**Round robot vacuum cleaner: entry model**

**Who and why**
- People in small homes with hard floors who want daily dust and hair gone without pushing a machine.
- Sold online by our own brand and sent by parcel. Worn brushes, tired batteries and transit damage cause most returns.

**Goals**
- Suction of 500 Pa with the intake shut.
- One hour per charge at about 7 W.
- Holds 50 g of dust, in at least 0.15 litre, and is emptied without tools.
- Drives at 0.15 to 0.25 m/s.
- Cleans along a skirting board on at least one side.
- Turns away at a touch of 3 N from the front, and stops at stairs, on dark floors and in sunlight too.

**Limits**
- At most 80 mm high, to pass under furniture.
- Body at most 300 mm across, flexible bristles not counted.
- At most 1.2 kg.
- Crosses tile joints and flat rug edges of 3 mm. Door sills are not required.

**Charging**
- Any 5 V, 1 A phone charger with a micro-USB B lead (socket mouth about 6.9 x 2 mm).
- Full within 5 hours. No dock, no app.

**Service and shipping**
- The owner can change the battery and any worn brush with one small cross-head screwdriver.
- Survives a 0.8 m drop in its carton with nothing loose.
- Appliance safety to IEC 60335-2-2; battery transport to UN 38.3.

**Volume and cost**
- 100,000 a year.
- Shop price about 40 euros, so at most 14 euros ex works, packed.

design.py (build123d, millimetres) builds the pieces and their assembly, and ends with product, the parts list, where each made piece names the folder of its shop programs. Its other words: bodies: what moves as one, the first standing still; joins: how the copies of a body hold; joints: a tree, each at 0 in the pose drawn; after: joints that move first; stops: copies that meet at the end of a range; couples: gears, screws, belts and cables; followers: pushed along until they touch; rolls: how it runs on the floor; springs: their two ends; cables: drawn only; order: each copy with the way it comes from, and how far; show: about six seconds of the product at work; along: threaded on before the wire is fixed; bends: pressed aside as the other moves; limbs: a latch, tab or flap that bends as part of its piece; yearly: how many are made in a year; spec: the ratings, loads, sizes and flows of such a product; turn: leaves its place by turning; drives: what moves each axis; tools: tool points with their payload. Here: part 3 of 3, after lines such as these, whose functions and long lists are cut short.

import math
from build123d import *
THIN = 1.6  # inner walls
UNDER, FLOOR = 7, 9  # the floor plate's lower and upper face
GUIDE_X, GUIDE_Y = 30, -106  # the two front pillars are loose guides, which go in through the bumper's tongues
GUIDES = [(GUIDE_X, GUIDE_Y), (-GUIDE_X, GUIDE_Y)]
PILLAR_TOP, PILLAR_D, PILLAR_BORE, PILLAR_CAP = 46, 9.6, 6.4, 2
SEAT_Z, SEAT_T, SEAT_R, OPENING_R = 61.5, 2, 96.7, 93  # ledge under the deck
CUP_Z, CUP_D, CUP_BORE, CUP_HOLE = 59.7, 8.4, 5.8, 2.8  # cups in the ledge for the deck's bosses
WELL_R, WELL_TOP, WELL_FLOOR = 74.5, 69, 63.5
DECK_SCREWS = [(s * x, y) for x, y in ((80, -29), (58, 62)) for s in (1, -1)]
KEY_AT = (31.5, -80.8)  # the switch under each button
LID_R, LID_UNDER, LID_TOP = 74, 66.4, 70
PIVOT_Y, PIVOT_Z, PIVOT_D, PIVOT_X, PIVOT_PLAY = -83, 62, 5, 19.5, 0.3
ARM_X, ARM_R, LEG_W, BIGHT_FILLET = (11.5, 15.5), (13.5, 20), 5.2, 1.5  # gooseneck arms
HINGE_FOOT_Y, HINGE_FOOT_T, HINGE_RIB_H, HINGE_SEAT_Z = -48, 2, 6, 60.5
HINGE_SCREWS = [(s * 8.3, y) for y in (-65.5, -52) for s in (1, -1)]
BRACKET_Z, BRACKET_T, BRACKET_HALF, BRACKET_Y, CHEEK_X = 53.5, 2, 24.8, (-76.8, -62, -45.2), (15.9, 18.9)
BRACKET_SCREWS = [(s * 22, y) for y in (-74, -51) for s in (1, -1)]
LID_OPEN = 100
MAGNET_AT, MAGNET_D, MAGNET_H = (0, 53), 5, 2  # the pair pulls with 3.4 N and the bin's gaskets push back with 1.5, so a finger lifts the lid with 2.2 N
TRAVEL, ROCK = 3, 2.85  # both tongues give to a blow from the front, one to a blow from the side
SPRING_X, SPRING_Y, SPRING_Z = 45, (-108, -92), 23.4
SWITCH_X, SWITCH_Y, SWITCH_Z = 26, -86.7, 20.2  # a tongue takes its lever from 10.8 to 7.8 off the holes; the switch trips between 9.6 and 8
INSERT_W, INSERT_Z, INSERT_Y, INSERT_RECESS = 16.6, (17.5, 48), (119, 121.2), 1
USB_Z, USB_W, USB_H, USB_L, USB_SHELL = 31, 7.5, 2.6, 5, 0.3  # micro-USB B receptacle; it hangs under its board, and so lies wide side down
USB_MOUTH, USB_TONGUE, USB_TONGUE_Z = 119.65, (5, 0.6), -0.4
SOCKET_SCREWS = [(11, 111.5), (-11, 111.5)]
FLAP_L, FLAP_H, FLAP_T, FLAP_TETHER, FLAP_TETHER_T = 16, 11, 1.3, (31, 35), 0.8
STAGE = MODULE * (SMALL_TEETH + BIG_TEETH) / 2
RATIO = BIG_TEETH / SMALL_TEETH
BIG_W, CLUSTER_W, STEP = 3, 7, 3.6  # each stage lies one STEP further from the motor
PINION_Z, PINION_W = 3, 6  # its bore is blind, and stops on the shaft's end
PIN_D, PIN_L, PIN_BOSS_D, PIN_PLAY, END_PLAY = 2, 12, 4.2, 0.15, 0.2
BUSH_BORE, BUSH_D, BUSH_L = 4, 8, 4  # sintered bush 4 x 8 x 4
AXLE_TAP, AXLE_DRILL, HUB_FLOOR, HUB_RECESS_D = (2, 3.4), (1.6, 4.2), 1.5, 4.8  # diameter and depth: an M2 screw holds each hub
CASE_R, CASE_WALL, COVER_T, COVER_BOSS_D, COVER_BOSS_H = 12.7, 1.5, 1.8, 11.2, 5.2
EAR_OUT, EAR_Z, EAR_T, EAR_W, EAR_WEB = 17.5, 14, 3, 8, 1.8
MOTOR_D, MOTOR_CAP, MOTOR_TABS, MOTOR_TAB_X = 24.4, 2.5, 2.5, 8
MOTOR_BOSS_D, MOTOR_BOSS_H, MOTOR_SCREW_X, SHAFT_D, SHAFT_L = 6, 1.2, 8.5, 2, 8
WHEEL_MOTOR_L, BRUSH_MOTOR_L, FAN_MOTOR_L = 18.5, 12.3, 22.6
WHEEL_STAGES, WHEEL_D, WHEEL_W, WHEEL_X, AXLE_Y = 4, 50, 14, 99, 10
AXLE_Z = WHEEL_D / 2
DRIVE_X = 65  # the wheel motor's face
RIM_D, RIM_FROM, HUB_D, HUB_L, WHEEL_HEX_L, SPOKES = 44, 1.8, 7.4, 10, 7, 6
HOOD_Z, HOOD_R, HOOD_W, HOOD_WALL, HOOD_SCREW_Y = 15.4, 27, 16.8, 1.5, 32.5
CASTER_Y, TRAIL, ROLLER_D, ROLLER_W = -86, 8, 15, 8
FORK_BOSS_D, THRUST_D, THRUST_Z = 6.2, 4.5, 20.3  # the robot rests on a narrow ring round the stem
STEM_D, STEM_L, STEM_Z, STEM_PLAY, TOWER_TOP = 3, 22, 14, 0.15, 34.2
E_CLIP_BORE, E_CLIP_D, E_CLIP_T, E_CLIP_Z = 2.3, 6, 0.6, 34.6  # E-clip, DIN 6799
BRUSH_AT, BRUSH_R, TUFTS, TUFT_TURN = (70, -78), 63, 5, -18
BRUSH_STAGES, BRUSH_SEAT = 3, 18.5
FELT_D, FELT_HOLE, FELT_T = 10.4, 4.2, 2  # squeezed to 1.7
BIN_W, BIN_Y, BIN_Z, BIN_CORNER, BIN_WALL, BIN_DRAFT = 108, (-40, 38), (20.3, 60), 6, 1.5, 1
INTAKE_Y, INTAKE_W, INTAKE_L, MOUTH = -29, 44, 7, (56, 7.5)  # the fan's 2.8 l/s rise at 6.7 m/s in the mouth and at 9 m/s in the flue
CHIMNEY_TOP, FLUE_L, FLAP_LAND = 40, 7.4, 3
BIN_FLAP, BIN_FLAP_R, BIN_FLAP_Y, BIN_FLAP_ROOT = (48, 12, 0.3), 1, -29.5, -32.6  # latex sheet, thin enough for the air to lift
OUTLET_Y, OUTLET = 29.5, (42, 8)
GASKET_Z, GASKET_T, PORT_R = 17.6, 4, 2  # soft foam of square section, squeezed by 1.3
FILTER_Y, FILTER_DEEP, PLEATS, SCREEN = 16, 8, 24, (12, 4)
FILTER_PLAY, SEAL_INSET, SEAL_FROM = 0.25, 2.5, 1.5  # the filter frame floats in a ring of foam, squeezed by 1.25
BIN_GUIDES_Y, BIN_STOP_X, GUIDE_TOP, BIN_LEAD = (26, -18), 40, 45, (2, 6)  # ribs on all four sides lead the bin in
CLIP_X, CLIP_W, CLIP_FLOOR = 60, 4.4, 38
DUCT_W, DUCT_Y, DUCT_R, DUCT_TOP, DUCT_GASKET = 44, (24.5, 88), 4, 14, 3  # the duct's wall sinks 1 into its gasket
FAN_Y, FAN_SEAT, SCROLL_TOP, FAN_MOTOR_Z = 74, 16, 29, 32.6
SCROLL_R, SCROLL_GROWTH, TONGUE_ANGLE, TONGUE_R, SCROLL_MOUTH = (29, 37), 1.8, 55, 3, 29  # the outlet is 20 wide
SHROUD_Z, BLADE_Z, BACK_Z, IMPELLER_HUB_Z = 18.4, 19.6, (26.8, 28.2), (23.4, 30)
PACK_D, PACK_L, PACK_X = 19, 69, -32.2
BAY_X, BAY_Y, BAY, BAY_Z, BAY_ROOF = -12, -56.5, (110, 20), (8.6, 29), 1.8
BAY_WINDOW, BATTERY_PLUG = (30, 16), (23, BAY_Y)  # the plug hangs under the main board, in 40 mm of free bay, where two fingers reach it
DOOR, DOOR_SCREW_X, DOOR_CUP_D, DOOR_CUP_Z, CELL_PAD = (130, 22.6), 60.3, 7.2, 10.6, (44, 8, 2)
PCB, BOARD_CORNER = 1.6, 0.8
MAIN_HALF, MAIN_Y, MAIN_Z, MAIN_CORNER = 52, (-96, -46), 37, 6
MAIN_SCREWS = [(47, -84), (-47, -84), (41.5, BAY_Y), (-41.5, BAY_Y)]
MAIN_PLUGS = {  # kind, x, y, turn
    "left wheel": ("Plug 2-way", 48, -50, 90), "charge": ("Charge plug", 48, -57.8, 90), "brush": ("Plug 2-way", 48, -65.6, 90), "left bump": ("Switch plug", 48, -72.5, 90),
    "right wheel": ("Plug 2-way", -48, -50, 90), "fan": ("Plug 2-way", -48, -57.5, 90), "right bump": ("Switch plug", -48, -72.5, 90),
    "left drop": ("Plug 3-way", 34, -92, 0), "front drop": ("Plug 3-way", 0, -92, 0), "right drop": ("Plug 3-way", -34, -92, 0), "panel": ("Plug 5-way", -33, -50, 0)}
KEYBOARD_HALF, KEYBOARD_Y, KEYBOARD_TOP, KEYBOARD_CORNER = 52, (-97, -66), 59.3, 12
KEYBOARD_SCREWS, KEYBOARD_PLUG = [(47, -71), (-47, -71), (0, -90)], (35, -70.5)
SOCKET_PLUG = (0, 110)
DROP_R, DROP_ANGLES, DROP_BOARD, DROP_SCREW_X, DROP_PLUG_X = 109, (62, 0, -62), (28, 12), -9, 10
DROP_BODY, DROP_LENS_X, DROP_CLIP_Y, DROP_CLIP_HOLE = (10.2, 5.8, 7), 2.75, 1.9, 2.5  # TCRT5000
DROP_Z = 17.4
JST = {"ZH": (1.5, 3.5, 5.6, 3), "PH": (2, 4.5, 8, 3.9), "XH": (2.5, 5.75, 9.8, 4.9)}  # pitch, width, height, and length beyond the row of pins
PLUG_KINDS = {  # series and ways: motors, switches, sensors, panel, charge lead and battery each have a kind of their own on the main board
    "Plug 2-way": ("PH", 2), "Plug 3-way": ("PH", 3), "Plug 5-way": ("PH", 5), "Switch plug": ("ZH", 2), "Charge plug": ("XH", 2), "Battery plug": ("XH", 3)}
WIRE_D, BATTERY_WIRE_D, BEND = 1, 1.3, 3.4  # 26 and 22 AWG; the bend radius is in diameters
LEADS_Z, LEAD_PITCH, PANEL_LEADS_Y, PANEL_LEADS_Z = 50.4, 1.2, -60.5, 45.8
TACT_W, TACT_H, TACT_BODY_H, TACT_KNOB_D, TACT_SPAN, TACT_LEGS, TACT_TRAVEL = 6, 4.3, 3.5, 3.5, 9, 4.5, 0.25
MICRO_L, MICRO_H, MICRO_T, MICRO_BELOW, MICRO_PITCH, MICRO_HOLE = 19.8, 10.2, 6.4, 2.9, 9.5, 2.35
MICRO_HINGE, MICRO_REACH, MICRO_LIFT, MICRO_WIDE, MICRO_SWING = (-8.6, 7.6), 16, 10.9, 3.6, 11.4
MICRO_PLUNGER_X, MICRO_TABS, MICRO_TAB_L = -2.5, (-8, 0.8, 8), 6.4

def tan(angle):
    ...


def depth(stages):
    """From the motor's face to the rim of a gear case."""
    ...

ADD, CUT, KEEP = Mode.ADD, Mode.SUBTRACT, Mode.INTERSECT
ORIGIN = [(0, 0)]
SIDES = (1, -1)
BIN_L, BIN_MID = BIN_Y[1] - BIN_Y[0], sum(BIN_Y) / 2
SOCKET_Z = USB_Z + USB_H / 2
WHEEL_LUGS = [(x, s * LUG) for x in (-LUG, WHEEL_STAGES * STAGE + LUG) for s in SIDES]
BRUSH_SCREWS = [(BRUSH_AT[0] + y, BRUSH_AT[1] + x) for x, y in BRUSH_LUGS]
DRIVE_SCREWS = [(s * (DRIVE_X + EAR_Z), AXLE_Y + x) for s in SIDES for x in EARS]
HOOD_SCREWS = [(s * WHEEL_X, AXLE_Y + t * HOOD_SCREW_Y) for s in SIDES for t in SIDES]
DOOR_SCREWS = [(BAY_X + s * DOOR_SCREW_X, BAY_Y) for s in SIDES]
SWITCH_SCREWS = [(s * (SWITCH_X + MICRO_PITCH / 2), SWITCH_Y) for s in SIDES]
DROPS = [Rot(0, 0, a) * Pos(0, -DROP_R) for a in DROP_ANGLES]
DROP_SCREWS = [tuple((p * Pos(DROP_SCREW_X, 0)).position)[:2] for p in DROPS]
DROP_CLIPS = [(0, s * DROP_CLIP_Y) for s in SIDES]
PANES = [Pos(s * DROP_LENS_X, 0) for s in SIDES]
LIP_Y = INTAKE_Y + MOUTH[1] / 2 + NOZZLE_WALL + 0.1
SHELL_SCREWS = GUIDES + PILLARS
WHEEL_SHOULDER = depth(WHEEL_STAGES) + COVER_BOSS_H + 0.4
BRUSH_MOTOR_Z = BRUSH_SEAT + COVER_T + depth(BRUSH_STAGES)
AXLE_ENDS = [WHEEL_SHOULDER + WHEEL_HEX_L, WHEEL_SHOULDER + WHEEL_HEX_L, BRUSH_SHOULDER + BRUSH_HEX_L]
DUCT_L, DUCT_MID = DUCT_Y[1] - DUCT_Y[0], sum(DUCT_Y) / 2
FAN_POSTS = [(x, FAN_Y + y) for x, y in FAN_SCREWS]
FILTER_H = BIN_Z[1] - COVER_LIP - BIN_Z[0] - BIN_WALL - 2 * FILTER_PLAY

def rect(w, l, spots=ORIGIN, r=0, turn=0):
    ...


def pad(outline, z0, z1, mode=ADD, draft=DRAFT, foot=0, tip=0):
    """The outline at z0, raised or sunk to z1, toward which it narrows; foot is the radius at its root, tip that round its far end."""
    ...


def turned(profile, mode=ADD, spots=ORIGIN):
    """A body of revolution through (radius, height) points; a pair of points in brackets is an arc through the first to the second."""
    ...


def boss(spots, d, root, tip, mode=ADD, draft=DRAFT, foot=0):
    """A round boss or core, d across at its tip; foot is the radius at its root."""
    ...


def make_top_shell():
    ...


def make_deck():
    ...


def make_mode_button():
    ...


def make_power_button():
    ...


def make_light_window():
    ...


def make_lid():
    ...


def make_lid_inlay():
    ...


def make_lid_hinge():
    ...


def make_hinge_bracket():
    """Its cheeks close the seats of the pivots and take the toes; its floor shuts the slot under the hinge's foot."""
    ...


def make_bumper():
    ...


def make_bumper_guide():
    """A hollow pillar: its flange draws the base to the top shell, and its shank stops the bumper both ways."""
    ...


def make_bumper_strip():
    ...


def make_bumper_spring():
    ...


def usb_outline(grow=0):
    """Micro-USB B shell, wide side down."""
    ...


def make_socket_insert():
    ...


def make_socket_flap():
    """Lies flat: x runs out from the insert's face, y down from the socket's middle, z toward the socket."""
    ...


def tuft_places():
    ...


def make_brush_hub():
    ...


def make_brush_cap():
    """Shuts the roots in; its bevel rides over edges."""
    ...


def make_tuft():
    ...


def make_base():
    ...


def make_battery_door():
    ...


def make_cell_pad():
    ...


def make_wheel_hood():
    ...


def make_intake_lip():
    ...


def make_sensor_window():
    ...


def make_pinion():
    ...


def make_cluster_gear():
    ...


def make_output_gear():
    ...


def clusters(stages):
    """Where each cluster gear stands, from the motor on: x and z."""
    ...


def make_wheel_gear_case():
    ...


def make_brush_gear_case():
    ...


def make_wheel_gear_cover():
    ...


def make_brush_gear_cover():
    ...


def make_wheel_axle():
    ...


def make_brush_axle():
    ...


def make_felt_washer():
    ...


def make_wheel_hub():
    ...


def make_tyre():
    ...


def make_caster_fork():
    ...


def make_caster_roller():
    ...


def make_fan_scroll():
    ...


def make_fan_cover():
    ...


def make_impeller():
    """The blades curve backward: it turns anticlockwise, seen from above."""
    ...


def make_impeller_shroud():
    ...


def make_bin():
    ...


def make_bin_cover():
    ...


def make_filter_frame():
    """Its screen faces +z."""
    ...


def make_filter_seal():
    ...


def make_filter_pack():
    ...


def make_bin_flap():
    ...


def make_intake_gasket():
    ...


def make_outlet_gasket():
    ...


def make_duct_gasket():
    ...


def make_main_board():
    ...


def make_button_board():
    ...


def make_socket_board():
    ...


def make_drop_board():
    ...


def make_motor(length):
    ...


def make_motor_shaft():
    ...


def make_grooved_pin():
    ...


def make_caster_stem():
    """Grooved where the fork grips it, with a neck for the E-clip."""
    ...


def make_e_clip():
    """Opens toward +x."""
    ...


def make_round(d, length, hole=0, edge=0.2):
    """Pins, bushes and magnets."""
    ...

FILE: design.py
def make_screw(d, length, head_d, head_h, point):
    """Pan head with a cross recess."""
    with BuildPart() as screw:
        turned([(0, -length), (d / 2 - point * d / 2.4, -length), (d / 2, point * d * 0.8 - length), (d / 2, 0), (head_d / 2, 0), (head_d / 2, 0.5 * head_h),
                [(0.44 * head_d, 0.8 * head_h), (0.32 * head_d, head_h)], (0, head_h)])
        for turn in (0, 90):
            pad(rect(0.55 * head_d, 0.14 * head_d, turn=turn), head_h, 0.4 * head_h, CUT, 0)
    return screw.part


def make_battery():
    with BuildPart() as pack:
        Cylinder(PACK_D / 2, PACK_L, rotation=(0, 90, 0))
        fillet(pack.edges().filter_by(GeomType.CIRCLE), 1)
    return pack.part


def make_plug(kind):
    """A JST header with the lead's keyed plug in it."""
    series, ways = PLUG_KINDS[kind]
    pitch, width, height, ends = JST[series]
    length, header = (ways - 1) * pitch + ends, 0.75 * height
    with BuildPart() as plug:
        pad(rect(length, width), 0, header, draft=0)
        pad(rect(length - 0.1, width - 1.3), header, height, draft=0)
        pad(rect(length - 3.4, 1, [(0, width / 2)]), header, 2, CUT, 0)  # keyway
    return plug.part


def make_usb_socket():
    """Micro-USB B; its mouth faces +y."""
    across = Plane.XZ * Pos(0, USB_H / 2)
    with BuildPart() as socket:
        extrude(across * usb_outline(), USB_L, dir=(0, -1, 0))
        extrude(across * usb_outline(-USB_SHELL), USB_L - 1.5, dir=(0, -1, 0), mode=CUT)
        extrude(Plane.XZ.offset(0.8) * rect(*USB_TONGUE, [(0, USB_H / 2 + USB_TONGUE_Z)]), USB_L - 1, dir=(0, -1, 0))
    return socket.part


def make_drop_sensor():
    """Looks down from z = 0."""
    length, width, height = DROP_BODY
    with BuildPart() as sensor:
        pad(rect(length, width), 0, 2 - height, draft=0)
        pad(rect(1, width), 2 - height, -height, draft=0)
        turned([(0, 2 - height), (1.5, 2 - height), (1.5, 1.5 - height), [(1.06, 0.44 - height), (0, -height)]], spots=[(s * DROP_LENS_X, 0) for s in SIDES])
        pad(rect(1.6, 1.2, DROP_CLIPS), 0, PCB + 0.8, draft=0)  # its clips pass through the board; their barbs are left off
    return sensor.part


def make_tact_body():
    with BuildPart() as body:
        pad(rect(TACT_W, TACT_W), 0, TACT_BODY_H, draft=0)
        pad(rect(TACT_SPAN, 0.7, [(0, s * TACT_LEGS / 2) for s in SIDES]), 0, 0.3, draft=0)
        boss(ORIGIN, TACT_KNOB_D + 0.2, TACT_BODY_H, TACT_BODY_H - 0.8 - TACT_TRAVEL, CUT, 0)
    return body.part


def make_tact_knob():
    with BuildPart() as knob:
        boss(ORIGIN, TACT_KNOB_D, TACT_BODY_H - 0.8, TACT_H, draft=0)
        chamfer(knob.edges().group_by(Axis.Z)[-1], 0.15)
    return knob.part


def make_switch_case():
    top = MICRO_H - MICRO_BELOW
    with BuildPart() as case:
        pad(rect(MICRO_L, MICRO_H, [(0, top - MICRO_H / 2)], 0.4), 0, MICRO_T, draft=0)
        boss([(s * MICRO_PITCH / 2, 0) for s in SIDES], MICRO_HOLE, 0, MICRO_T, CUT, 0)
        with Locations((MICRO_PLUNGER_X, top - 1.4, MICRO_T / 2)):
            Box(2.9, 2.8, 2.1, mode=CUT)
        with Locations((*MICRO_HINGE, MICRO_T / 2)):
            Cylinder(0.65, MICRO_WIDE + 0.2, mode=CUT)
        with Locations(*[(x, -MICRO_BELOW - MICRO_TAB_L / 2, MICRO_T / 2) for x in MICRO_TABS]):
            Box(0.5, MICRO_TAB_L, 3.2)
    return case.part


def make_switch_lever():
    under, foot = (MICRO_PLUNGER_X - MICRO_HINGE[0]) * tan(MICRO_LIFT) + MICRO_HINGE[1] - 0.1, MICRO_H - MICRO_BELOW - 1
    with BuildPart() as lever:
        with Locations(Location((*MICRO_HINGE, MICRO_T / 2), (0, 0, MICRO_LIFT))):
            Cylinder(0.6, MICRO_WIDE)
            with Locations((MICRO_REACH / 2, 0, 0)):
                Box(MICRO_REACH, 0.3, MICRO_WIDE)
        with Locations(Location((MICRO_PLUNGER_X, (under + foot) / 2, MICRO_T / 2), (90, 0, 0))):
            Cylinder(1, under - foot)
    return lever.part


# Places

FLIP = Rot(180, 0, 0)
DRIVES = [Plane((s * DRIVE_X, AXLE_Y, AXLE_Z), (0, 1, 0), (s, 0, 0)).location for s in SIDES]
BRUSH_DRIVE = Plane((*BRUSH_AT, BRUSH_MOTOR_Z), (0, 1, 0), (0, 0, -1)).location
GEARBOXES = [*((place, WHEEL_STAGES) for place in DRIVES), (BRUSH_DRIVE, BRUSH_STAGES)]
MOTORS = [*(place * Pos(stages * STAGE, 0) * Rot(0, 0, 90) for place, stages in GEARBOXES), Pos(0, FAN_Y, FAN_MOTOR_Z) * FLIP]
WHEELS = [place * Pos(0, 0, WHEEL_SHOULDER) for place in DRIVES]
SWITCHES = [Pos(SWITCH_X, SWITCH_Y, SWITCH_Z + MICRO_T) * FLIP, Pos(-SWITCH_X, SWITCH_Y, SWITCH_Z) * Rot(0, 0, 180)]  # both levers point outward
KEYS = [Pos(s * KEY_AT[0], KEY_AT[1], KEYBOARD_TOP) for s in SIDES]
ROLLER = Pos(0, CASTER_Y + TRAIL, ROLLER_D / 2) * Rot(0, 90, 0)
FLAP_PLACE = Plane((INSERT_W / 2, INSERT_Y[1], USB_Z), (0, 1, 0), (-1, 0, 0)).location
FILTER_PLACE = Plane((0, FILTER_Y + FILTER_DEEP, BIN_Z[0] + BIN_WALL + FILTER_PLAY + FILTER_H / 2), (1, 0, 0), (0, -1, 0)).location
PACK_Z = BAY_Z[1] - PACK_D / 2
PLUG_PLACES = {name: (kind, Pos(x, y, MAIN_Z + PCB) * Rot(0, 0, turn)) for name, (kind, x, y, turn) in MAIN_PLUGS.items()} | {
    "battery": ("Battery plug", Pos(*BATTERY_PLUG, MAIN_Z) * FLIP),
    "socket board": ("Plug 2-way", Pos(*SOCKET_PLUG, SOCKET_Z + PCB)),
    "button board": ("Plug 5-way", Pos(*KEYBOARD_PLUG, KEYBOARD_TOP - PCB) * FLIP),
    **{f"{side} drop board": ("Plug 3-way", place * Pos(DROP_PLUG_X, 0, DROP_Z + PCB) * Rot(0, 0, 90)) for side, place in zip(("left", "front", "right"), DROPS)}}


def plugs(kind):
    return {name: place for name, (its_kind, place) in PLUG_PLACES.items() if its_kind == kind}


def plug(name):
    kind = PLUG_PLACES[name][0]
    return f"{kind}-{list(plugs(kind)).index(name) + 1}"


def on(spots, z, turn=Pos()):
    return [Pos(x, y, z) * turn for x, y in spots]


def point(place, x=0, y=0, z=0):
    return [round(v, 3) for v in (place * Pos(x, y, z)).position]


if __name__ == "__main__":
    short_screw, long_screw, switch_screw = (make_screw(2.2, length, 4.2, 1.8, 1) for length in (8, 9.5, 13))
    shell_screw, motor_screw = make_screw(2.9, 9.5, 5.5, 2.4, 1), make_screw(2, 4, 4, 1.6, 0.2)

    pin, bush, magnet = make_round(PIN_D, PIN_L), make_round(BUSH_D, BUSH_L, BUSH_BORE), make_round(MAGNET_D, MAGNET_H)
    wheel_motor, shaft, pinion, cluster, output = make_motor(WHEEL_MOTOR_L), make_motor_shaft(), make_pinion(), make_cluster_gear(), make_output_gear()
    case, cover, wheel_axle, hub, tyre, hood = make_wheel_gear_case(), make_wheel_gear_cover(), make_wheel_axle(), make_wheel_hub(), make_tyre(), make_wheel_hood()
    tuft, spring, window, drop_board, sensor = make_tuft(), make_bumper_spring(), make_sensor_window(), make_drop_board(), make_drop_sensor()
    switch, lever, tact, knob = make_switch_case(), make_switch_lever(), make_tact_body(), make_tact_knob()
    guide, plug2, plug3, plug5, switch_plug, charge_plug, battery_plug = make_bumper_guide(), *(make_plug(kind) for kind in PLUG_KINDS)
    assembly = Compound(children=[
        Pos() * make_base(),  # Base
        Pos() * make_top_shell(),  # Top shell
        *[p * shell_screw for p in on(SHELL_SCREWS, PILLAR_TOP - PILLAR_CAP, FLIP)],  # Shell screw
        Pos() * make_deck(),  # Deck
        *[p * short_screw for p in on(DECK_SCREWS, CUP_Z - SEAT_T, FLIP)],  # Deck screw
        Pos() * make_mode_button(),  # Mode button
        Pos() * make_power_button(),  # Power button
        Pos() * make_light_window(),  # Light window
        Pos(0, 0, KEYBOARD_TOP - PCB) * make_button_board(),  # Button board
        *[p * tact for p in KEYS],  # Tactile switch
        *[p * knob for p in KEYS],  # Tactile knob
        *[p * short_screw for p in on(KEYBOARD_SCREWS, KEYBOARD_TOP - PCB, FLIP)],  # Button board screw
        Pos() * make_lid(),  # Lid
        Pos() * make_lid_inlay(),  # Lid inlay
        Pos() * make_lid_hinge(),  # Lid hinge
        *[p * short_screw for p in on(HINGE_SCREWS, HINGE_SEAT_Z - HINGE_FOOT_T, FLIP)],  # Hinge screw
        Pos() * make_hinge_bracket(),  # Hinge bracket
        *[p * short_screw for p in on(BRACKET_SCREWS, BRACKET_Z, FLIP)],  # Bracket screw
        *[Pos(*MAGNET_AT, z) * magnet for z in (WELL_FLOOR + 0.1, WELL_FLOOR - MAGNET_H - 0.1)],  # Magnet
        Pos() * make_bumper(),  # Bumper
        Pos() * make_bumper_strip(),  # Bumper strip
        *[p * guide for p in on(GUIDES, 0)],  # Bumper guide
        *[Pos(s * SPRING_X, SPRING_Y[0], SPRING_Z) * Rot(-90, 0, 0) * spring for s in SIDES],  # Bumper spring
        *[p * switch for p in SWITCHES],  # Bump switch
        *[p * lever for p in SWITCHES],  # Switch lever
        *[p * switch_screw for p in on(SWITCH_SCREWS, SWITCH_Z + MICRO_T)],  # Switch screw
        *[p * case for p in DRIVES],  # Wheel gear case
        *[p * cover for p in DRIVES],  # Wheel gear cover
        *[p * at * short_screw for p in DRIVES for at in on(WHEEL_LUGS, depth(WHEEL_STAGES) + COVER_T)],  # Case screw
        *[p * long_screw for p in on(DRIVE_SCREWS, AXLE_Z + EAR_T / 2)],  # Drive screw
        *[p * wheel_motor for p in MOTORS[:2]],  # Wheel motor
        *[p * shaft for p in MOTORS[:2]],  # Wheel motor shaft
        *[p * wheel_axle for p in DRIVES],  # Wheel axle
        *[p * hub for p in WHEELS],  # Wheel hub
        *[p * Pos(0, 0, RIM_FROM) * tyre for p in WHEELS],  # Tyre
        *[Pos(s * WHEEL_X, AXLE_Y) * Rot(0, 0, 90 - 90 * s) * hood for s in SIDES],  # Wheel hood
        *[p * short_screw for p in on(HOOD_SCREWS, HOOD_Z + HOOD_WALL)],  # Hood screw
        BRUSH_DRIVE * make_brush_gear_case(),  # Brush gear case
        BRUSH_DRIVE * make_brush_gear_cover(),  # Brush gear cover
        *[p * long_screw for p in on(BRUSH_SCREWS, BRUSH_SEAT + COVER_T + THIN)],  # Brush drive screw
        MOTORS[2] * make_motor(BRUSH_MOTOR_L),  # Brush motor
        MOTORS[2] * shaft,  # Brush motor shaft
        BRUSH_DRIVE * make_brush_axle(),  # Brush axle
        Pos(*BRUSH_AT, BRUSH_SEAT + COVER_T - COVER_BOSS_H - FELT_T) * make_felt_washer(),  # Felt washer
        Pos(*BRUSH_AT) * make_brush_hub(),  # Brush hub
        Pos(*BRUSH_AT) * make_brush_cap(),  # Brush cap
        *[Pos(*BRUSH_AT) * p * tuft for p in tuft_places()],  # Tuft
        *[p * Pos(stages * STAGE, 0, PINION_Z) * pinion for p, stages in GEARBOXES],  # Pinion
        *[p * Pos(x, 0, z) * cluster for p, stages in GEARBOXES for x, z in clusters(stages)],  # Cluster gear
        *[p * Pos(x, 0, z - (PIN_L - CLUSTER_W) / 2) * pin for p, stages in GEARBOXES for x, z in clusters(stages)],  # Gear pin
        *[p * Pos(0, 0, stages * STEP) * output for p, stages in GEARBOXES],  # Output gear
        *[p * Pos(0, 0, z) * bush for p, stages in GEARBOXES for z in (THIN, depth(stages))],  # Bush
        *[p * Pos(0, 0, end + HUB_FLOOR) * motor_screw for (p, _), end in zip(GEARBOXES, AXLE_ENDS)],  # Hub screw
        *[p * Pos(s * MOTOR_SCREW_X, 0, THIN) * motor_screw for p in MOTORS for s in SIDES],  # Motor screw
        Pos(0, CASTER_Y) * make_caster_fork(),  # Caster fork
        ROLLER * make_caster_roller(),  # Caster roller
        ROLLER * Pos(0, 0, -PIN_L / 2) * make_grooved_pin(),  # Roller pin
        Pos(0, CASTER_Y, STEM_Z) * make_caster_stem(),  # Caster stem
        Pos(0, CASTER_Y, E_CLIP_Z) * make_e_clip(),  # Caster clip
        Pos(0, FAN_Y) * make_fan_scroll(),  # Fan scroll
        Pos(0, FAN_Y) * make_fan_cover(),  # Fan cover
        *[p * long_screw for p in on(FAN_POSTS, SCROLL_TOP + THIN)],  # Fan screw
        MOTORS[3] * make_motor(FAN_MOTOR_L),  # Fan motor
        MOTORS[3] * shaft,  # Fan motor shaft
        Pos(0, FAN_Y) * make_impeller(),  # Impeller
        Pos(0, FAN_Y) * make_impeller_shroud(),  # Impeller shroud
        Pos(0, INTAKE_Y, GASKET_Z) * make_intake_gasket(),  # Intake gasket
        Pos(0, OUTLET_Y, GASKET_Z) * make_outlet_gasket(),  # Outlet gasket
        Pos(0, DUCT_MID, FAN_SEAT - DUCT_GASKET) * make_duct_gasket(),  # Duct gasket
        Pos(0, LIP_Y) * make_intake_lip(),  # Intake lip
        Pos() * make_bin(),  # Bin
        Pos() * make_bin_cover(),  # Bin cover
        Pos(0, BIN_FLAP_Y, CHIMNEY_TOP) * make_bin_flap(),  # Bin flap
        FILTER_PLACE * make_filter_frame(),  # Filter frame
        FILTER_PLACE * make_filter_pack(),  # Filter
        FILTER_PLACE * Pos(0, 0, SEAL_FROM) * make_filter_seal(),  # Filter seal
        Pos(PACK_X, BAY_Y, PACK_Z) * make_battery(),  # Battery
        Pos(BAY_X, BAY_Y, UNDER) * make_battery_door(),  # Battery door
        Pos(PACK_X, BAY_Y, BAY_Z[0]) * make_cell_pad(),  # Cell pad
        *[p * short_screw for p in on(DOOR_SCREWS, DOOR_CUP_Z - THIN, FLIP)],  # Door screw
        Pos(0, 0, MAIN_Z) * make_main_board(),  # Main board
        *[p * short_screw for p in on(MAIN_SCREWS, MAIN_Z + PCB)],  # Main board screw
        *[p * plug2 for p in plugs("Plug 2-way").values()],  # Plug 2-way
        *[p * plug3 for p in plugs("Plug 3-way").values()],  # Plug 3-way
        *[p * plug5 for p in plugs("Plug 5-way").values()],  # Plug 5-way
        *[p * switch_plug for p in plugs("Switch plug").values()],  # Switch plug
        PLUG_PLACES["charge"][1] * charge_plug,  # Charge plug
        PLUG_PLACES["battery"][1] * battery_plug,  # Battery plug
        *[p * pane * Pos(0, 0, FLOOR) * window for p in DROPS for pane in PANES],  # Sensor window
        *[p * Pos(0, 0, DROP_Z) * drop_board for p in DROPS],  # Drop board
        *[p * Pos(0, 0, DROP_Z) * sensor for p in DROPS],  # Drop sensor
        *[p * short_screw for p in on(DROP_SCREWS, DROP_Z + PCB)],  # Drop board screw
        Pos() * make_socket_insert(),  # Socket insert
        FLAP_PLACE * make_socket_flap(),  # Socket flap
        Pos(0, 0, SOCKET_Z) * make_socket_board(),  # Socket board
        Pos(0, USB_MOUTH, SOCKET_Z - USB_H) * make_usb_socket(),  # USB socket
        *[p * long_screw for p in on(SOCKET_SCREWS, SOCKET_Z + PCB)],  # Socket screw
    ])


# Leads


def lead(colour, corners, d=WIRE_D):
    """A lead along straight runs with round corners."""
    corners = [Vector(*c) for c in corners]
    runs = [b - a for a, b in zip(corners, corners[1:])]
    through = [(corners[0], runs[0])]
    for corner, before, after in zip(corners[1:], runs, runs[1:]):
        back = BEND * d * tan(before.get_angle(after) / 2)
        through += [(corner - before.normalized() * back, before), (corner + after.normalized() * back, after)]
    through.append((corners[-1], runs[-1]))
    return {"d": d, "finish": f"{colour} plastic", "through": [["frame", list(at), list(way.normalized())] for at, way in through]}


def level(k):
    """Leads cross over one another at these heights."""
    return LEADS_Z + k * LEAD_PITCH


def contact(name, pole):
    """Where a lead enters a plug, so many half pitches from its middle."""
    kind, place = PLUG_PLACES[name]
    pitch, _, height, _ = JST[PLUG_KINDS[kind][0]]
    return point(place, pole * pitch / 2, 0, height)


def into(name, pole, height=LEADS_Z):
    """The last two corners of a lead that drops into a plug."""
    x, y, z = contact(name, pole)
    return [(x, y, height), (x, y, z)]


def beside_bin(side, z, name, pole, height):
    """Forward through the clips beside the bin, and up to a plug on that side of the main board."""
    x, end = side * (CLIP_X + pole * LEAD_PITCH / 2), into(name, pole, height)
    return [(x, BIN_Y[1] + 4 + pole, z), (x, BIN_GUIDES_Y[1] - 4, z), (x, BIN_Y[0] + 7, height), (x, end[0][1], height), *end]


def wiring():
    leads, lower_clip, upper_clip = [], CLIP_FLOOR + 1.9, CLIP_FLOOR + 3.5
    for k, (pole, colour) in enumerate(((-1, "red"), (1, "black"))):
        for side, name in zip(SIDES, ("left", "right")):
            x, y, z = side * (DRIVE_X - WHEEL_MOTOR_L - MOTOR_TABS), AXLE_Y + WHEEL_STAGES * STAGE, AXLE_Z + pole * MOTOR_TAB_X
            out = x - side * (5.2 - pole)
            leads.append(lead(colour, [(x, y, z), (out, y, z), (out, y, lower_clip + (1 - k) * LEAD_PITCH), *beside_bin(side, lower_clip, f"{name} wheel", pole, level(k))]))
            x, y, z = point(SWITCHES[side < 0], MICRO_TABS[k], -MICRO_BELOW - MICRO_TAB_L, MICRO_T / 2)
            end = into(f"{name} bump", -pole)
            across, rise = y + 5 - pole * LEAD_PITCH / 2, side * (MAIN_HALF + 3.2)
            leads.append(lead(colour, [(x, y, z), (x, across, z), (rise, across, z), (rise, end[0][1], LEADS_Z), *end]))
        x, y, z = point(MOTORS[2], -pole * MOTOR_TAB_X, 0, 0.8 - BRUSH_MOTOR_L - MOTOR_TABS)
        end = into("brush", pole, level(3))
        leads.append(lead(colour, [(x, y - 1.2, z), (x, y - 5, z), (x, y - 15, level(3)), (x, end[0][1], level(3)), *end]))
        x, y, z = point(MOTORS[3], pole * MOTOR_TAB_X, 0, 0.8 - FAN_MOTOR_L - MOTOR_TABS)
        leads.append(lead(colour, [(x, y - 1.2, z), (x, y - 12 - pole, z), (-SCROLL_R[k], y - 22 - pole, level(2 + k)),
                                   *beside_bin(-1, upper_clip, "fan", pole, level(2 + k))]))
        leads.append(lead(colour, [*into("socket board", -pole, level(2 + k))[::-1], (SCROLL_R[1], FAN_Y + MOTOR_D / 2 + pole, level(2 + k)),
                                   *beside_bin(1, upper_clip, "charge", pole, level(2 + k))]))
    for k, (pole, colour) in enumerate(((-2, "red"), (0, "yellow"), (2, "black"))):
        for side in ("left", "front", "right"):
            leads.append(lead(colour, [*into(f"{side} drop board", pole, level(k))[::-1], *into(f"{side} drop", pole, level(k))]))
    for pole, colour in ((-1, "red"), (0, "black"), (1, "white")):  # folded in the bay, and long enough to plug in with the pack outside
        x, y, z = contact("battery", 2 * pole)
        out, home, bight, low = BAY_Y - 4.5, BAY_Y + 5, BAY_X + BAY[0] / 2 - 2, PACK_Z - 4.5 + pole * 1.5
        leads.append(lead(colour, [(PACK_X + PACK_L / 2, out, low), (bight, out, low), (bight, home, low), (x, home, low), (x, y, low + 6.5), (x, y, z)], BATTERY_WIRE_D))
    for pole in range(-4, 5, 2):  # across the robot, which leaves slack to lift the top and unplug them
        x, y, z = contact("button board", pole)
        end, across = into("panel", pole), PANEL_LEADS_Y + pole * LEAD_PITCH / 2
        leads.append(lead("grey", [(x, y, z), (x, y, PANEL_LEADS_Z), (x, across, PANEL_LEADS_Z), (0, across, PANEL_LEADS_Z), (-ARM_X[1], across, LEADS_Z),
                                   (end[0][0], across, LEADS_Z), *end]))
    return leads


# Product


def copies(name, count, first=1):
    return [f"{name}-{k}" for k in range(first, first + count)]


def made(names, material, finish):
    return {name: {"folder": name.lower().replace(" ", "_"), "material": material, "finish": finish} for name in names}


def bought(names, what, **more):
    return {name: {"bought": what, **more} for name in names}


def motor(name, what, grams):
    threads = [{"male": False, "d": 2, "pitch": 0.4, "from": [s * MOTOR_SCREW_X, 0, 0], "to": [s * MOTOR_SCREW_X, 0, -3]} for s in SIDES]
    return bought([name], what, material="steel", finish="zinc steel", grams=grams, threads=threads) | bought([f"{name} shaft"], what, material="steel", finish="steel", grams=0.3)


def put(names, way, travel):
    return {"put": [names] if isinstance(names, str) else names, "from": list(way), "travel": travel}


def group(name, first, *steps):
    return {"group": name, "steps": [{"put": [first] if isinstance(first, str) else first}, *steps]}


def hinge(name, parent, at, axis, **more):
    return {"name": name, "type": "hinge", "on": parent, "moves": name, "at": list(at), "axis": list(axis), **more}


def slide(name, at, axis, travel, **more):
    return {"name": name, "type": "slide", "on": "frame", "moves": name, "at": list(at), "axis": list(axis), "range": [0, travel], **more}


ABOVE, BELOW, FRONT, REAR, LEFT = (0, 0, 1), (0, 0, -1), (0, -1, 0), (0, 1, 0), (1, 0, 0)
bodies, joints, couples, joins, gearbox_steps = {"frame": []}, [], [], [], []
for k, (name, kind, n, way) in enumerate((("left wheel", "Wheel", 1, LEFT), ("right wheel", "Wheel", 2, (-1, 0, 0)), ("brush", "Brush", 1, BELOW))):
    place, stages = GEARBOXES[k]
    back, axis = tuple(-v for v in way), tuple(abs(v) for v in way)
    case_, cover_, can, rotor, axle_ = (f"{kind} {part}-{n}" for part in ("gear case", "gear cover", "motor", "motor shaft", "axle"))
    gears, pins = (copies(part, stages - 1, 1 + k * (WHEEL_STAGES - 1)) for part in ("Cluster gear", "Gear pin"))
    pinion_, output_, hub_screw, bushes = f"Pinion-{k + 1}", f"Output gear-{k + 1}", f"Hub screw-{k + 1}", copies("Bush", 2, 2 * k + 1)
    carried = [f"Wheel hub-{n}", f"Tyre-{n}"] if kind == "Wheel" else ["Brush hub-1", "Brush cap-1", "Felt washer-1", *copies("Tuft", TUFTS)]
    train = [(f"{name} rotor", [pinion_, rotor]), *((f"{name} gear {i + 1}", [gear]) for i, gear in enumerate(gears)), (name, [output_, axle_, hub_screw, *carried])]
    bodies |= dict(train)
    joints += [hinge(body, "frame", point(place, (stages - i) * STAGE, 0, (i + 1) * STEP), axis) for i, (body, _) in enumerate(train)][::-1]
    couples += [{"follows": a, "drive": b, "ratio": -RATIO, "between": [small[0], big[0]]} for (a, small), (b, big) in zip(train, train[1:])][::-1]
    pressed = [(pinion_, rotor), (output_, axle_), (bushes[0], case_), (bushes[1], cover_)]
    joins += [[a, b, "press"] for a, b in pressed]
    closing = [put(copies("Case screw", 4, 4 * k + 1), way, 12), put(f"@{name} hub", way, 20), put(hub_screw, way, 20)] if kind == "Wheel" else []
    gearbox_steps += [
        group(f"{name} axle", axle_, put(output_, way, 25)),
        group(f"{name} cover", cover_, put(bushes[1], back, 15)),
        *([group(f"{name} hub", carried[0], put(carried[1], way, 20))] if closing else []),
        group(f"{name} drive", case_, put([bushes[0], *pins], way, 25), put([can, rotor], back, 15), put(copies("Motor screw", 2, 2 * k + 1), way, 25),
              put(pinion_, way, 25), *(put(gear, way, 25) for gear in gears), put(f"@{name} axle", way, 25), put(f"@{name} cover", way, 30), *closing)]

lid_copies = ["Lid-1", "Lid inlay-1", "Lid hinge-1", *copies("Hinge screw", 4), "Magnet-1"]
main_plugs = [plug(name) for name in MAIN_PLUGS]
drop_plugs = [plug(f"{side} drop board") for side in ("left", "front", "right")]
WHEEL_RPM, BRUSH_RPM, FAN_RPM = 6700 / RATIO ** WHEEL_STAGES, 3400 / RATIO ** BRUSH_STAGES, 11500  # under rated load

product = {
    "name": "Round robot vacuum cleaner",
    "yearly": 100000,
    "pieces": {
        **made(["Top shell", "Deck", "Lid", "Lid inlay", "Bumper", "Mode button", "Power button"], "ABS", "#e9e9e6 plastic"),
        **made(["Lid hinge", "Hinge bracket"], "PA6-GF30", "black plastic"),
        **made(["Base", "Battery door", "Wheel hood", "Wheel hub", "Brush hub", "Brush cap"], "ABS", "#94959b plastic"),
        **made(["Wheel gear case", "Wheel gear cover", "Brush gear case", "Brush gear cover", "Fan scroll", "Fan cover", "Socket insert"], "ABS", "black plastic"),
        **made(["Filter frame", "Bin cover"], "ABS", "dark grey plastic"),
        **made(["Bin"], "ABS", "clear"),  # the transparent grade, MABS
        **made(["Light window"], "PC", "#14141c plastic"),
        **made(["Sensor window"], "PC", "clear"),
        **made(["Pinion", "Cluster gear", "Output gear"], "acetal (POM)", "white plastic"),
        **made(["Caster fork", "Bumper guide", "Impeller", "Impeller shroud"], "acetal (POM)", "black plastic"),
        **made(["Caster roller"], "PA6", "white plastic"),
        **made(["Bumper strip"], "rubber EPDM", "#85837f rubber"),
        **made(["Tyre", "Intake lip", "Bin flap"], "rubber NR", "black rubber"),
        **made(["Socket flap"], "TPE", "black rubber"),
        **made(["Intake gasket", "Outlet gasket", "Duct gasket", "Filter seal", "Cell pad"], "foam", "dark grey foam"),  # soft semi-closed-cell EPDM foam, 3.5 kPa, whose cells shut when it is squeezed
        **made(["Felt washer"], "felt", "grey felt"),
        **made(["Wheel axle", "Brush axle"], "cold-heading steel C10C", "nickel"),
        **made(["Bumper spring"], "stainless steel 304", "stainless steel"),
        **made(["Main board", "Button board", "Socket board", "Drop board"], "FR4", "green plastic"),
        **motor("Wheel motor", "small brushed DC motor 320, 3.3 V, 8000 rpm idle, 0.8 mN m, 1.2 A stalled, knurled shaft", 28),
        **motor("Brush motor", "small brushed DC motor 300, 3.3 V, 4300 rpm idle, 0.6 mN m, knurled shaft", 21.6),
        **motor("Fan motor", "small brushed DC motor 330, 3 V, 14000 rpm idle, 2 mN m, 3.6 W, knurled shaft", 35),
        **bought(["Battery"], "18650 lithium-ion battery pack 3.7 V 2000 mAh with protection board and thermistor 10k B3950", material="steel", finish="blue plastic", grams=48),
        **bought(["Tuft"], "nylon bristle tuft with a headed root, 45 bristles of 0.25, 57 long", material="PA6", finish="#6b6054 plastic", grams=0.17, flexible=True),
        **bought(["Filter"], "pleated nonwoven filter pack 96 x 27 x 6", material="filter paper", finish="white felt", grams=2),
        **bought(["Bush"], "sintered bronze bush 4 x 8 x 4", material="sintered bronze SINT-A50, oil-soaked", finish="bronze", grams=1),
        **bought(["Bump switch"], "lever microswitch KW11, 19.8 x 10.2 x 6.4, 0.25 N, 3 A, solder tabs", material="pbt", finish="black plastic", grams=1.6),
        **bought(["Switch lever"], "lever microswitch KW11, 19.8 x 10.2 x 6.4, 0.25 N, 3 A, solder tabs", material="stainless steel 301", finish="stainless steel", grams=0.15),
        **bought(["Tactile switch"], "tactile switch 6 x 6 x 4.3, surface mount, 1.6 N", material="pa6", finish="black plastic", grams=0.25),
        **bought(["Tactile knob"], "tactile switch 6 x 6 x 4.3, surface mount, 1.6 N", material="pom", finish="grey plastic", grams=0.025),
        **bought(["Drop sensor"], "reflective infrared sensor TCRT5000", material="pc", finish="black plastic", grams=0.4),
        **bought(["USB socket"], "micro-USB B receptacle, 5 V 1.8 A", material="stainless steel 304", finish="stainless steel", grams=0.3),
        **{f"Plug {n}-way": {"bought": f"JST PH connector, {n} pins, 2 A, header with plug", "material": "pa6", "finish": "white plastic", "grams": 0.15 * n} for n in (2, 3, 5)},
        **bought(["Switch plug"], "JST ZH connector, 2 pins, 1 A, header with plug", material="pa6", finish="white plastic", grams=0.15),
        **bought(["Charge plug"], "JST XH connector, 2 pins, 3 A, header with plug", material="pa6", finish="white plastic", grams=0.45),
        **bought(["Battery plug"], "JST XH connector, 3 pins, 3 A, header with plug", material="pa6", finish="white plastic", grams=0.6),
        **bought(["Roller pin"], "centre-grooved pin 2 x 12, ISO 8742", material="steel", finish="zinc steel", grams=0.3),
        **bought(["Gear pin"], "ISO2338 2x12"),
        **bought(["Magnet"], f"MAGNET {MAGNET_D}x{MAGNET_H}"),
        **bought(["Caster stem"], "grooved pin with neck 3 x 22, DIN 1469 B", material="steel", finish="zinc steel", grams=1.2),
        **bought(["Caster clip"], "DIN6799 2.3"),
        **bought(["Motor screw", "Hub screw"], "ISO7045 M2x4"),  # bought with a locking patch
        **bought(["Shell screw"], "TAPPING 2.9x9.5"),
        **bought(["Deck screw", "Button board screw", "Hinge screw", "Bracket screw", "Case screw", "Hood screw", "Door screw", "Main board screw",
                  "Drop board screw"], "TAPPING 2.2x8"),
        **bought(["Drive screw", "Brush drive screw", "Socket screw", "Fan screw"], "TAPPING 2.2x9.5"),
        **bought(["Switch screw"], "TAPPING 2.2x13"),
    },
    "bodies": bodies | {
        "fan": ["Fan motor shaft-1", "Impeller-1", "Impeller shroud-1"],
        "caster swivel": ["Caster fork-1", "Caster stem-1", "Caster clip-1"],
        "caster roller": ["Caster roller-1", "Roller pin-1"],
        "bumper": ["Bumper-1", "Bumper strip-1"],
        "left switch": ["Switch lever-1"],
        "right switch": ["Switch lever-2"],
        "lid": lid_copies,
        "bin": ["Bin-1", "Bin cover-1", "Bin flap-1", "Filter frame-1", "Filter-1", "Filter seal-1"],
        "mode button": ["Mode button-1", "Tactile knob-1"],
        "power button": ["Power button-1", "Tactile knob-2"],
    },
    "joins": joins + [
        *[[f"Tyre-{n}", f"Wheel hub-{n}", "press"] for n in (1, 2)],  # stretched over the rim and its bead
        ["Brush cap-1", "Brush hub-1", "weld"],  # by ultrasound; its energy director is drawn melted away
        ["Caster stem-1", "Caster fork-1", "press"],
        ["Roller pin-1", "Caster roller-1", "press"],
        ["Impeller-1", "Fan motor shaft-1", "press"],
        ["Impeller shroud-1", "Impeller-1", "weld"],  # by ultrasound; the blades are drawn as melted into their grooves
        ["Bumper strip-1", "Bumper-1", "glue"],
        ["Lid inlay-1", "Lid-1", "glue"],
        ["Magnet-1", "Lid-1", "glue"],
        ["Magnet-2", "Deck-1", "glue"],
        ["Light window-1", "Deck-1", "glue"],
        # A button lies on its switch's knob and is caught under the deck by its flange; the two move as one
        ["Mode button-1", "Tactile knob-1", "rests"],
        ["Power button-1", "Tactile knob-2", "rests"],
        ["Bin cover-1", "Bin-1", "snap"],
        ["Bin flap-1", "Bin-1", "glue"],  # only along its root, in front of the flue
        *[[name, "Filter frame-1", "glue"] for name in ("Filter-1", "Filter seal-1")],
        *[[name, "Fan scroll-1", "glue"] for name in ("Outlet gasket-1", "Duct gasket-1")],
        ["Cell pad-1", "Battery door-1", "glue"],
        *[[name, "Base-1", "glue"] for name in ("Intake gasket-1", "Intake lip-1", *copies("Sensor window", 6))],
        *[[name, "Main board-1", "solder"] for name in (*main_plugs, "Battery plug-1")],  # each header is soldered, and its plug pulls out
        *[[name, "Button board-1", "solder"] for name in (plug("button board"), *copies("Tactile switch", 2))],
        *[[name, "Socket board-1", "solder"] for name in (plug("socket board"), "USB socket-1")],
        *[[name, f"Drop board-{n + 1}", "solder"] for n in range(3) for name in (drop_plugs[n], f"Drop sensor-{n + 1}")],
    ],
    "joints": joints + [
        hinge("fan", "frame", (0, FAN_Y, FAN_MOTOR_Z), ABOVE),
        hinge("caster swivel", "frame", (0, CASTER_Y, THRUST_Z), ABOVE),
        hinge("caster roller", "caster swivel", point(ROLLER), LEFT),
        # Each tongue has its own stroke: the bumper rocks most when it is half way in, and not at all at either end
        {"name": "bumper", "type": "turn-slide", "on": "frame", "moves": "bumper", "at": [0, GUIDE_Y - TRAVEL / 2, SPRING_Z], "axis": REAR, "about": ABOVE,
         "range": {"slide": [0, TRAVEL], "turn": [-ROCK, ROCK]}, "after": {"bumper.slide": TRAVEL / 2}},
        *[hinge(f"{side} switch", "frame", point(place, *MICRO_HINGE, MICRO_T / 2), axis, range=[0, MICRO_SWING])
          for side, place, axis in zip(("left", "right"), SWITCHES, (ABOVE, BELOW))],
        hinge("lid", "frame", (0, PIVOT_Y, PIVOT_Z), LEFT, range=[0, LID_OPEN], holds_by="hand"),  # the magnets hold it shut and its weight holds it open
        slide("bin", (0, BIN_MID, BIN_Z[0]), ABOVE, LID_TOP - BIN_Z[0], comes_out=True, after={"lid": LID_OPEN}, holds_by="hand"),  # the shut lid holds it down
        *[slide(f"{name} button", point(place, z=TACT_H), BELOW, TACT_TRAVEL) for name, place in zip(("mode", "power"), KEYS)],
    ],
    "stops": [
        {"joint": "lid", "at": 0, "between": ["Lid-1", "Deck-1"]},
        {"joint": "lid", "at": LID_OPEN, "between": ["Lid hinge-1", "Hinge bracket-1"]},
        {"joint": "bin", "at": 0, "between": ["Bin-1", "Base-1"]},
        *[{"joint": "bumper.slide", "at": at, "between": ["Bumper-1", "Bumper guide-1"]} for at in (0, TRAVEL)],
    ],
    "couples": couples,
    "followers": [{"joint": f"{side} switch", "between": [f"Switch lever-{n}", "Bumper-1"], "toward": -1} for n, side in ((1, "left"), (2, "right"))],
    "springs": [{"copy": f"Bumper spring-{n + 1}", "from": ["bumper", [s * SPRING_X, SPRING_Y[0], SPRING_Z]], "to": ["frame", [s * SPRING_X, SPRING_Y[1], SPRING_Z]]}
                for n, s in enumerate(SIDES)],
    "bends": [[tuft, "Caster roller-1"] for tuft in copies("Tuft", TUFTS)],  # in a turn on the spot, the last 6 mm of the bristles flick past the roller
    "limbs": [
        {"name": "bin flap", "of": "Bin flap-1", "box": [[-BIN_FLAP[0], BIN_FLAP_ROOT - BIN_FLAP_Y, -1], [BIN_FLAP[0], BIN_FLAP[1], 2]],
         "at": [0, BIN_FLAP_ROOT, CHIMNEY_TOP + BIN_FLAP[2] / 2], "axis": LEFT, "range": [0, 70]},
        {"name": "socket flap", "of": "Socket flap-1", "box": [[0.9, -FLAP_H, -1], [2 * FLAP_L, FLAP_H, FLAP_H]],
         "at": point(FLAP_PLACE, 0.9, 0, FLAP_TETHER_T / 2), "axis": ABOVE, "range": [0, 90]},
    ],
    "rolls": {"along": FRONT, "wheels": [["left wheel", "Tyre-1"], ["right wheel", "Tyre-2"], ["caster roller", "Caster roller-1"]]},
    "drives": [  # the peaks of wheels and fan are what the motors give at their drivers' current limits
        *[{"joint": f"{side} wheel", "by": [f"Wheel motor-{n}", f"Wheel motor shaft-{n}"], "rated": 0.045, "peak": 0.1, "speed": round(6 * WHEEL_RPM), "brake": False}
          for n, side in ((1, "left"), (2, "right"))],
        {"joint": "brush", "by": ["Brush motor-1", "Brush motor shaft-1"], "rated": 0.012, "peak": 0.06, "speed": round(6 * BRUSH_RPM), "brake": False},
        {"joint": "fan", "by": ["Fan motor-1", "Fan motor shaft-1"], "rated": 0.002, "peak": 0.0027, "speed": 6 * FAN_RPM, "brake": False},
    ],
    "tools": [{"on": "Bin-1", "at": [0, BIN_MID, CHIMNEY_TOP], "payload_kg": 0.05}],

    # Rails. VBUS: micro-USB, 5 V, 1 A, by the charge lead to the TP4056, which charges at 0.6 A. VBAT: the pack, 3.7 V, by its 3 A plug and a 3 A resettable fuse.
    # VSW: VBAT behind an AON6411 transistor, for all drives and the controller; 1.9 A running, 3 A with every motor stalled.
    # Stop: the power button toggles a MAX16054 latch, which opens that transistor with no help from the controller. The charger and the controller can only switch off.
    # Wheel motors, 0.3 A, limited to 0.56 A: a bridge of two AO3401A and two AO3400A transistors (4 A) each, by the red and black pairs beside the bin (26 AWG, 2 A plugs).
    # Fan motor, 1.2 A, limited to 1.54 A, and brush motor, 0.1 A and 0.35 A stalled: a second AON6411 with a freewheeling diode, by their pairs. No brakes, no encoders.
    # Each motor returns through a shunt, which the AVR32DA28 controller reads; its three comparators cut the pulses of wheels and fan at 0.2 V, which sets these limits.
    # Three drop sensors, 11 mA each: its analogue inputs, by three wires each. An AO3400A pulses their lamps alone, and the controller takes lit less unlit, which cancels room light.
    # Two bump switches: its inputs, by their pairs. Buttons and lamps: by five grey wires.
    # The controller's program stops at a jam (a shunt at its limit) or when stranded (a minute without a bump), and reads the left drop sensor between the tufts
    # Leads are soldered to the tabs of motors and switches under heat-shrink sleeves, which are not drawn
    "cables": wiring(),
    "order": [
        {"put": ["Base-1"]},
        put(["Intake lip-1", *copies("Sensor window", 6)], ABOVE, 45),
        *[step for n in range(3) for step in (
            group(f"drop {n + 1}", f"Drop board-{n + 1}", put(f"Drop sensor-{n + 1}", BELOW, 10), put(drop_plugs[n], ABOVE, 10)), put(f"@drop {n + 1}", ABOVE, 45))],
        put(copies("Drop board screw", 3), ABOVE, 40),
        group("caster", "Caster fork-1", put("Caster stem-1", ABOVE, 10), put("Caster roller-1", BELOW, 20), put("Roller pin-1", LEFT, 20)),
        put("@caster", BELOW, 30), {"put": ["Caster clip-1"], "path": [[-6, 0, 0], [0, 0, 15]]},
        *gearbox_steps,  # the gears get silicone grease, which ABS bears, before each cover goes on
        put("@left wheel drive", ABOVE, 55), put("@right wheel drive", ABOVE, 55), put(copies("Drive screw", 4), ABOVE, 35),
        put(copies("Wheel hood", 2), ABOVE, 45), put(copies("Hood screw", 4), ABOVE, 50),
        put("@brush drive", ABOVE, 55), put(copies("Brush drive screw", 3), ABOVE, 45),
        group("insert", "Socket insert-1", put("Socket flap-1", LEFT, 12)),
        group("socket", "Socket board-1", put("USB socket-1", BELOW, 10), put(plug("socket board"), ABOVE, 10)),
        put("@insert", ABOVE, 40), {"put": ["@socket"], "path": [[0, -2, 0], [0, 0, 30]]}, put(copies("Socket screw", 2), ABOVE, 35),
        group("impeller", "Impeller-1", put("Impeller shroud-1", BELOW, 10)),
        group("fan", "Fan cover-1", put(["Fan motor-1", "Fan motor shaft-1"], ABOVE, 15), put(copies("Motor screw", 2, 7), BELOW, 15), put("@impeller", BELOW, 15)),
        group("scroll", "Fan scroll-1", put("Duct gasket-1", BELOW, 10)),
        put("@scroll", ABOVE, 45), put("@fan", ABOVE, 45), put(copies("Fan screw", 3), ABOVE, 50),
        put(["Intake gasket-1", "Outlet gasket-1"], ABOVE, 45),
        *[put([f"Bump switch-{n}", f"Switch lever-{n}"], ABOVE, 40) for n in (1, 2)], put(copies("Switch screw", 2), ABOVE, 45),
        group("main board", "Main board-1", put(main_plugs, ABOVE, 10), put("Battery plug-1", BELOW, 10)),
        put("@main board", ABOVE, 25), put(copies("Main board screw", 4), ABOVE, 30),
        group("filter", "Filter frame-1", put(["Filter-1", "Filter seal-1"], REAR, 12)),
        group("bin", "Bin-1", put("Bin flap-1", ABOVE, 25), put("@filter", ABOVE, 45), put("Bin cover-1", ABOVE, 20)),
        put("@bin", ABOVE, 45),
        group("lid", "Lid-1", put("Lid inlay-1", ABOVE, 10), put("Magnet-1", BELOW, 10)),
        group("button board", "Button board-1", *[put([f"Tactile switch-{n}", f"Tactile knob-{n}"], ABOVE, 10) for n in (1, 2)], put(plug("button board"), BELOW, 10)),
        group("deck", "Deck-1", put(["Light window-1", "Magnet-2"], ABOVE, 15), put(["Mode button-1", "Power button-1"], BELOW, 20)),
        group("top", "Top shell-1", put("@deck", ABOVE, 30), put(copies("Deck screw", 4), BELOW, 45),
              put("@button board", BELOW, 45), put(copies("Button board screw", 3), BELOW, 45),
              put("@lid", ABOVE, 15), put("Lid hinge-1", BELOW, 45), put(copies("Hinge screw", 4), BELOW, 45),
              put("Hinge bracket-1", BELOW, 45), put(copies("Bracket screw", 4), BELOW, 45)),
        put("@top", ABOVE, 55), put(copies("Shell screw", 4, 3), BELOW, 50),
        # The bumper goes in along its springs, which find their cradles and are squeezed by the same push; the guides then lock it in
        group("bumper", "Bumper-1", put("Bumper strip-1", FRONT, 30), put(copies("Bumper spring", 2), REAR, 20)),
        put("@bumper", FRONT, 80), put(copies("Bumper guide", 2), BELOW, 45), put(copies("Shell screw", 2), BELOW, 50),
        group("door", "Battery door-1", put("Cell pad-1", ABOVE, 10)),
        put("Battery-1", BELOW, 35), put("@door", BELOW, 15), put(copies("Door screw", 2), BELOW, 20),
        group("side brush", "Brush hub-1", put(copies("Tuft", TUFTS), BELOW, 10), put("Brush cap-1", BELOW, 10)),
        put("Felt washer-1", BELOW, 15), put("@side brush", BELOW, 15), put("Hub screw-3", BELOW, 15),
    ],
    "show": [
        {"move": {"socket flap": 90}, "seconds": 0.4},
        {"move": {"power button": TACT_TRAVEL}, "seconds": 0.3},
        {"move": {"power button": 0}, "light": True, "seconds": 0.2},
        {"move": {"roll": 300, "brush": -1080, "fan": 7200, "bin flap": 60}, "seconds": 1.8, "steady": True},
        {"move": {"bumper.slide": TRAVEL}, "seconds": 0.3},
        {"move": {"roll": 150, "bumper.slide": 0, "brush": -1800, "fan": 10800, "caster swivel": 180}, "seconds": 1, "steady": True},
        {"move": {"lid": LID_OPEN, "bin flap": 0}, "seconds": 1},
        {"move": {"bin": 45}, "seconds": 0.8},
        {"move": {"bin": 0}, "seconds": 0.6},
        {"move": {"lid": 0}, "seconds": 0.8},
    ],
    "spec": {
        "grams": 1000,
        "size": [None, 262, 71],
        "volts": 3.7, "watts": 7, "run_hours": 1,
        "flows": [{"of": "air", "bar": 0.005, "in": [0, INTAKE_Y, FLOOR], "out": [SCROLL_R[0], FAN_Y + SCROLL_MOUTH - 2, BLADE_Z + 3], "open": {"bin flap": 60}}],
    },
}
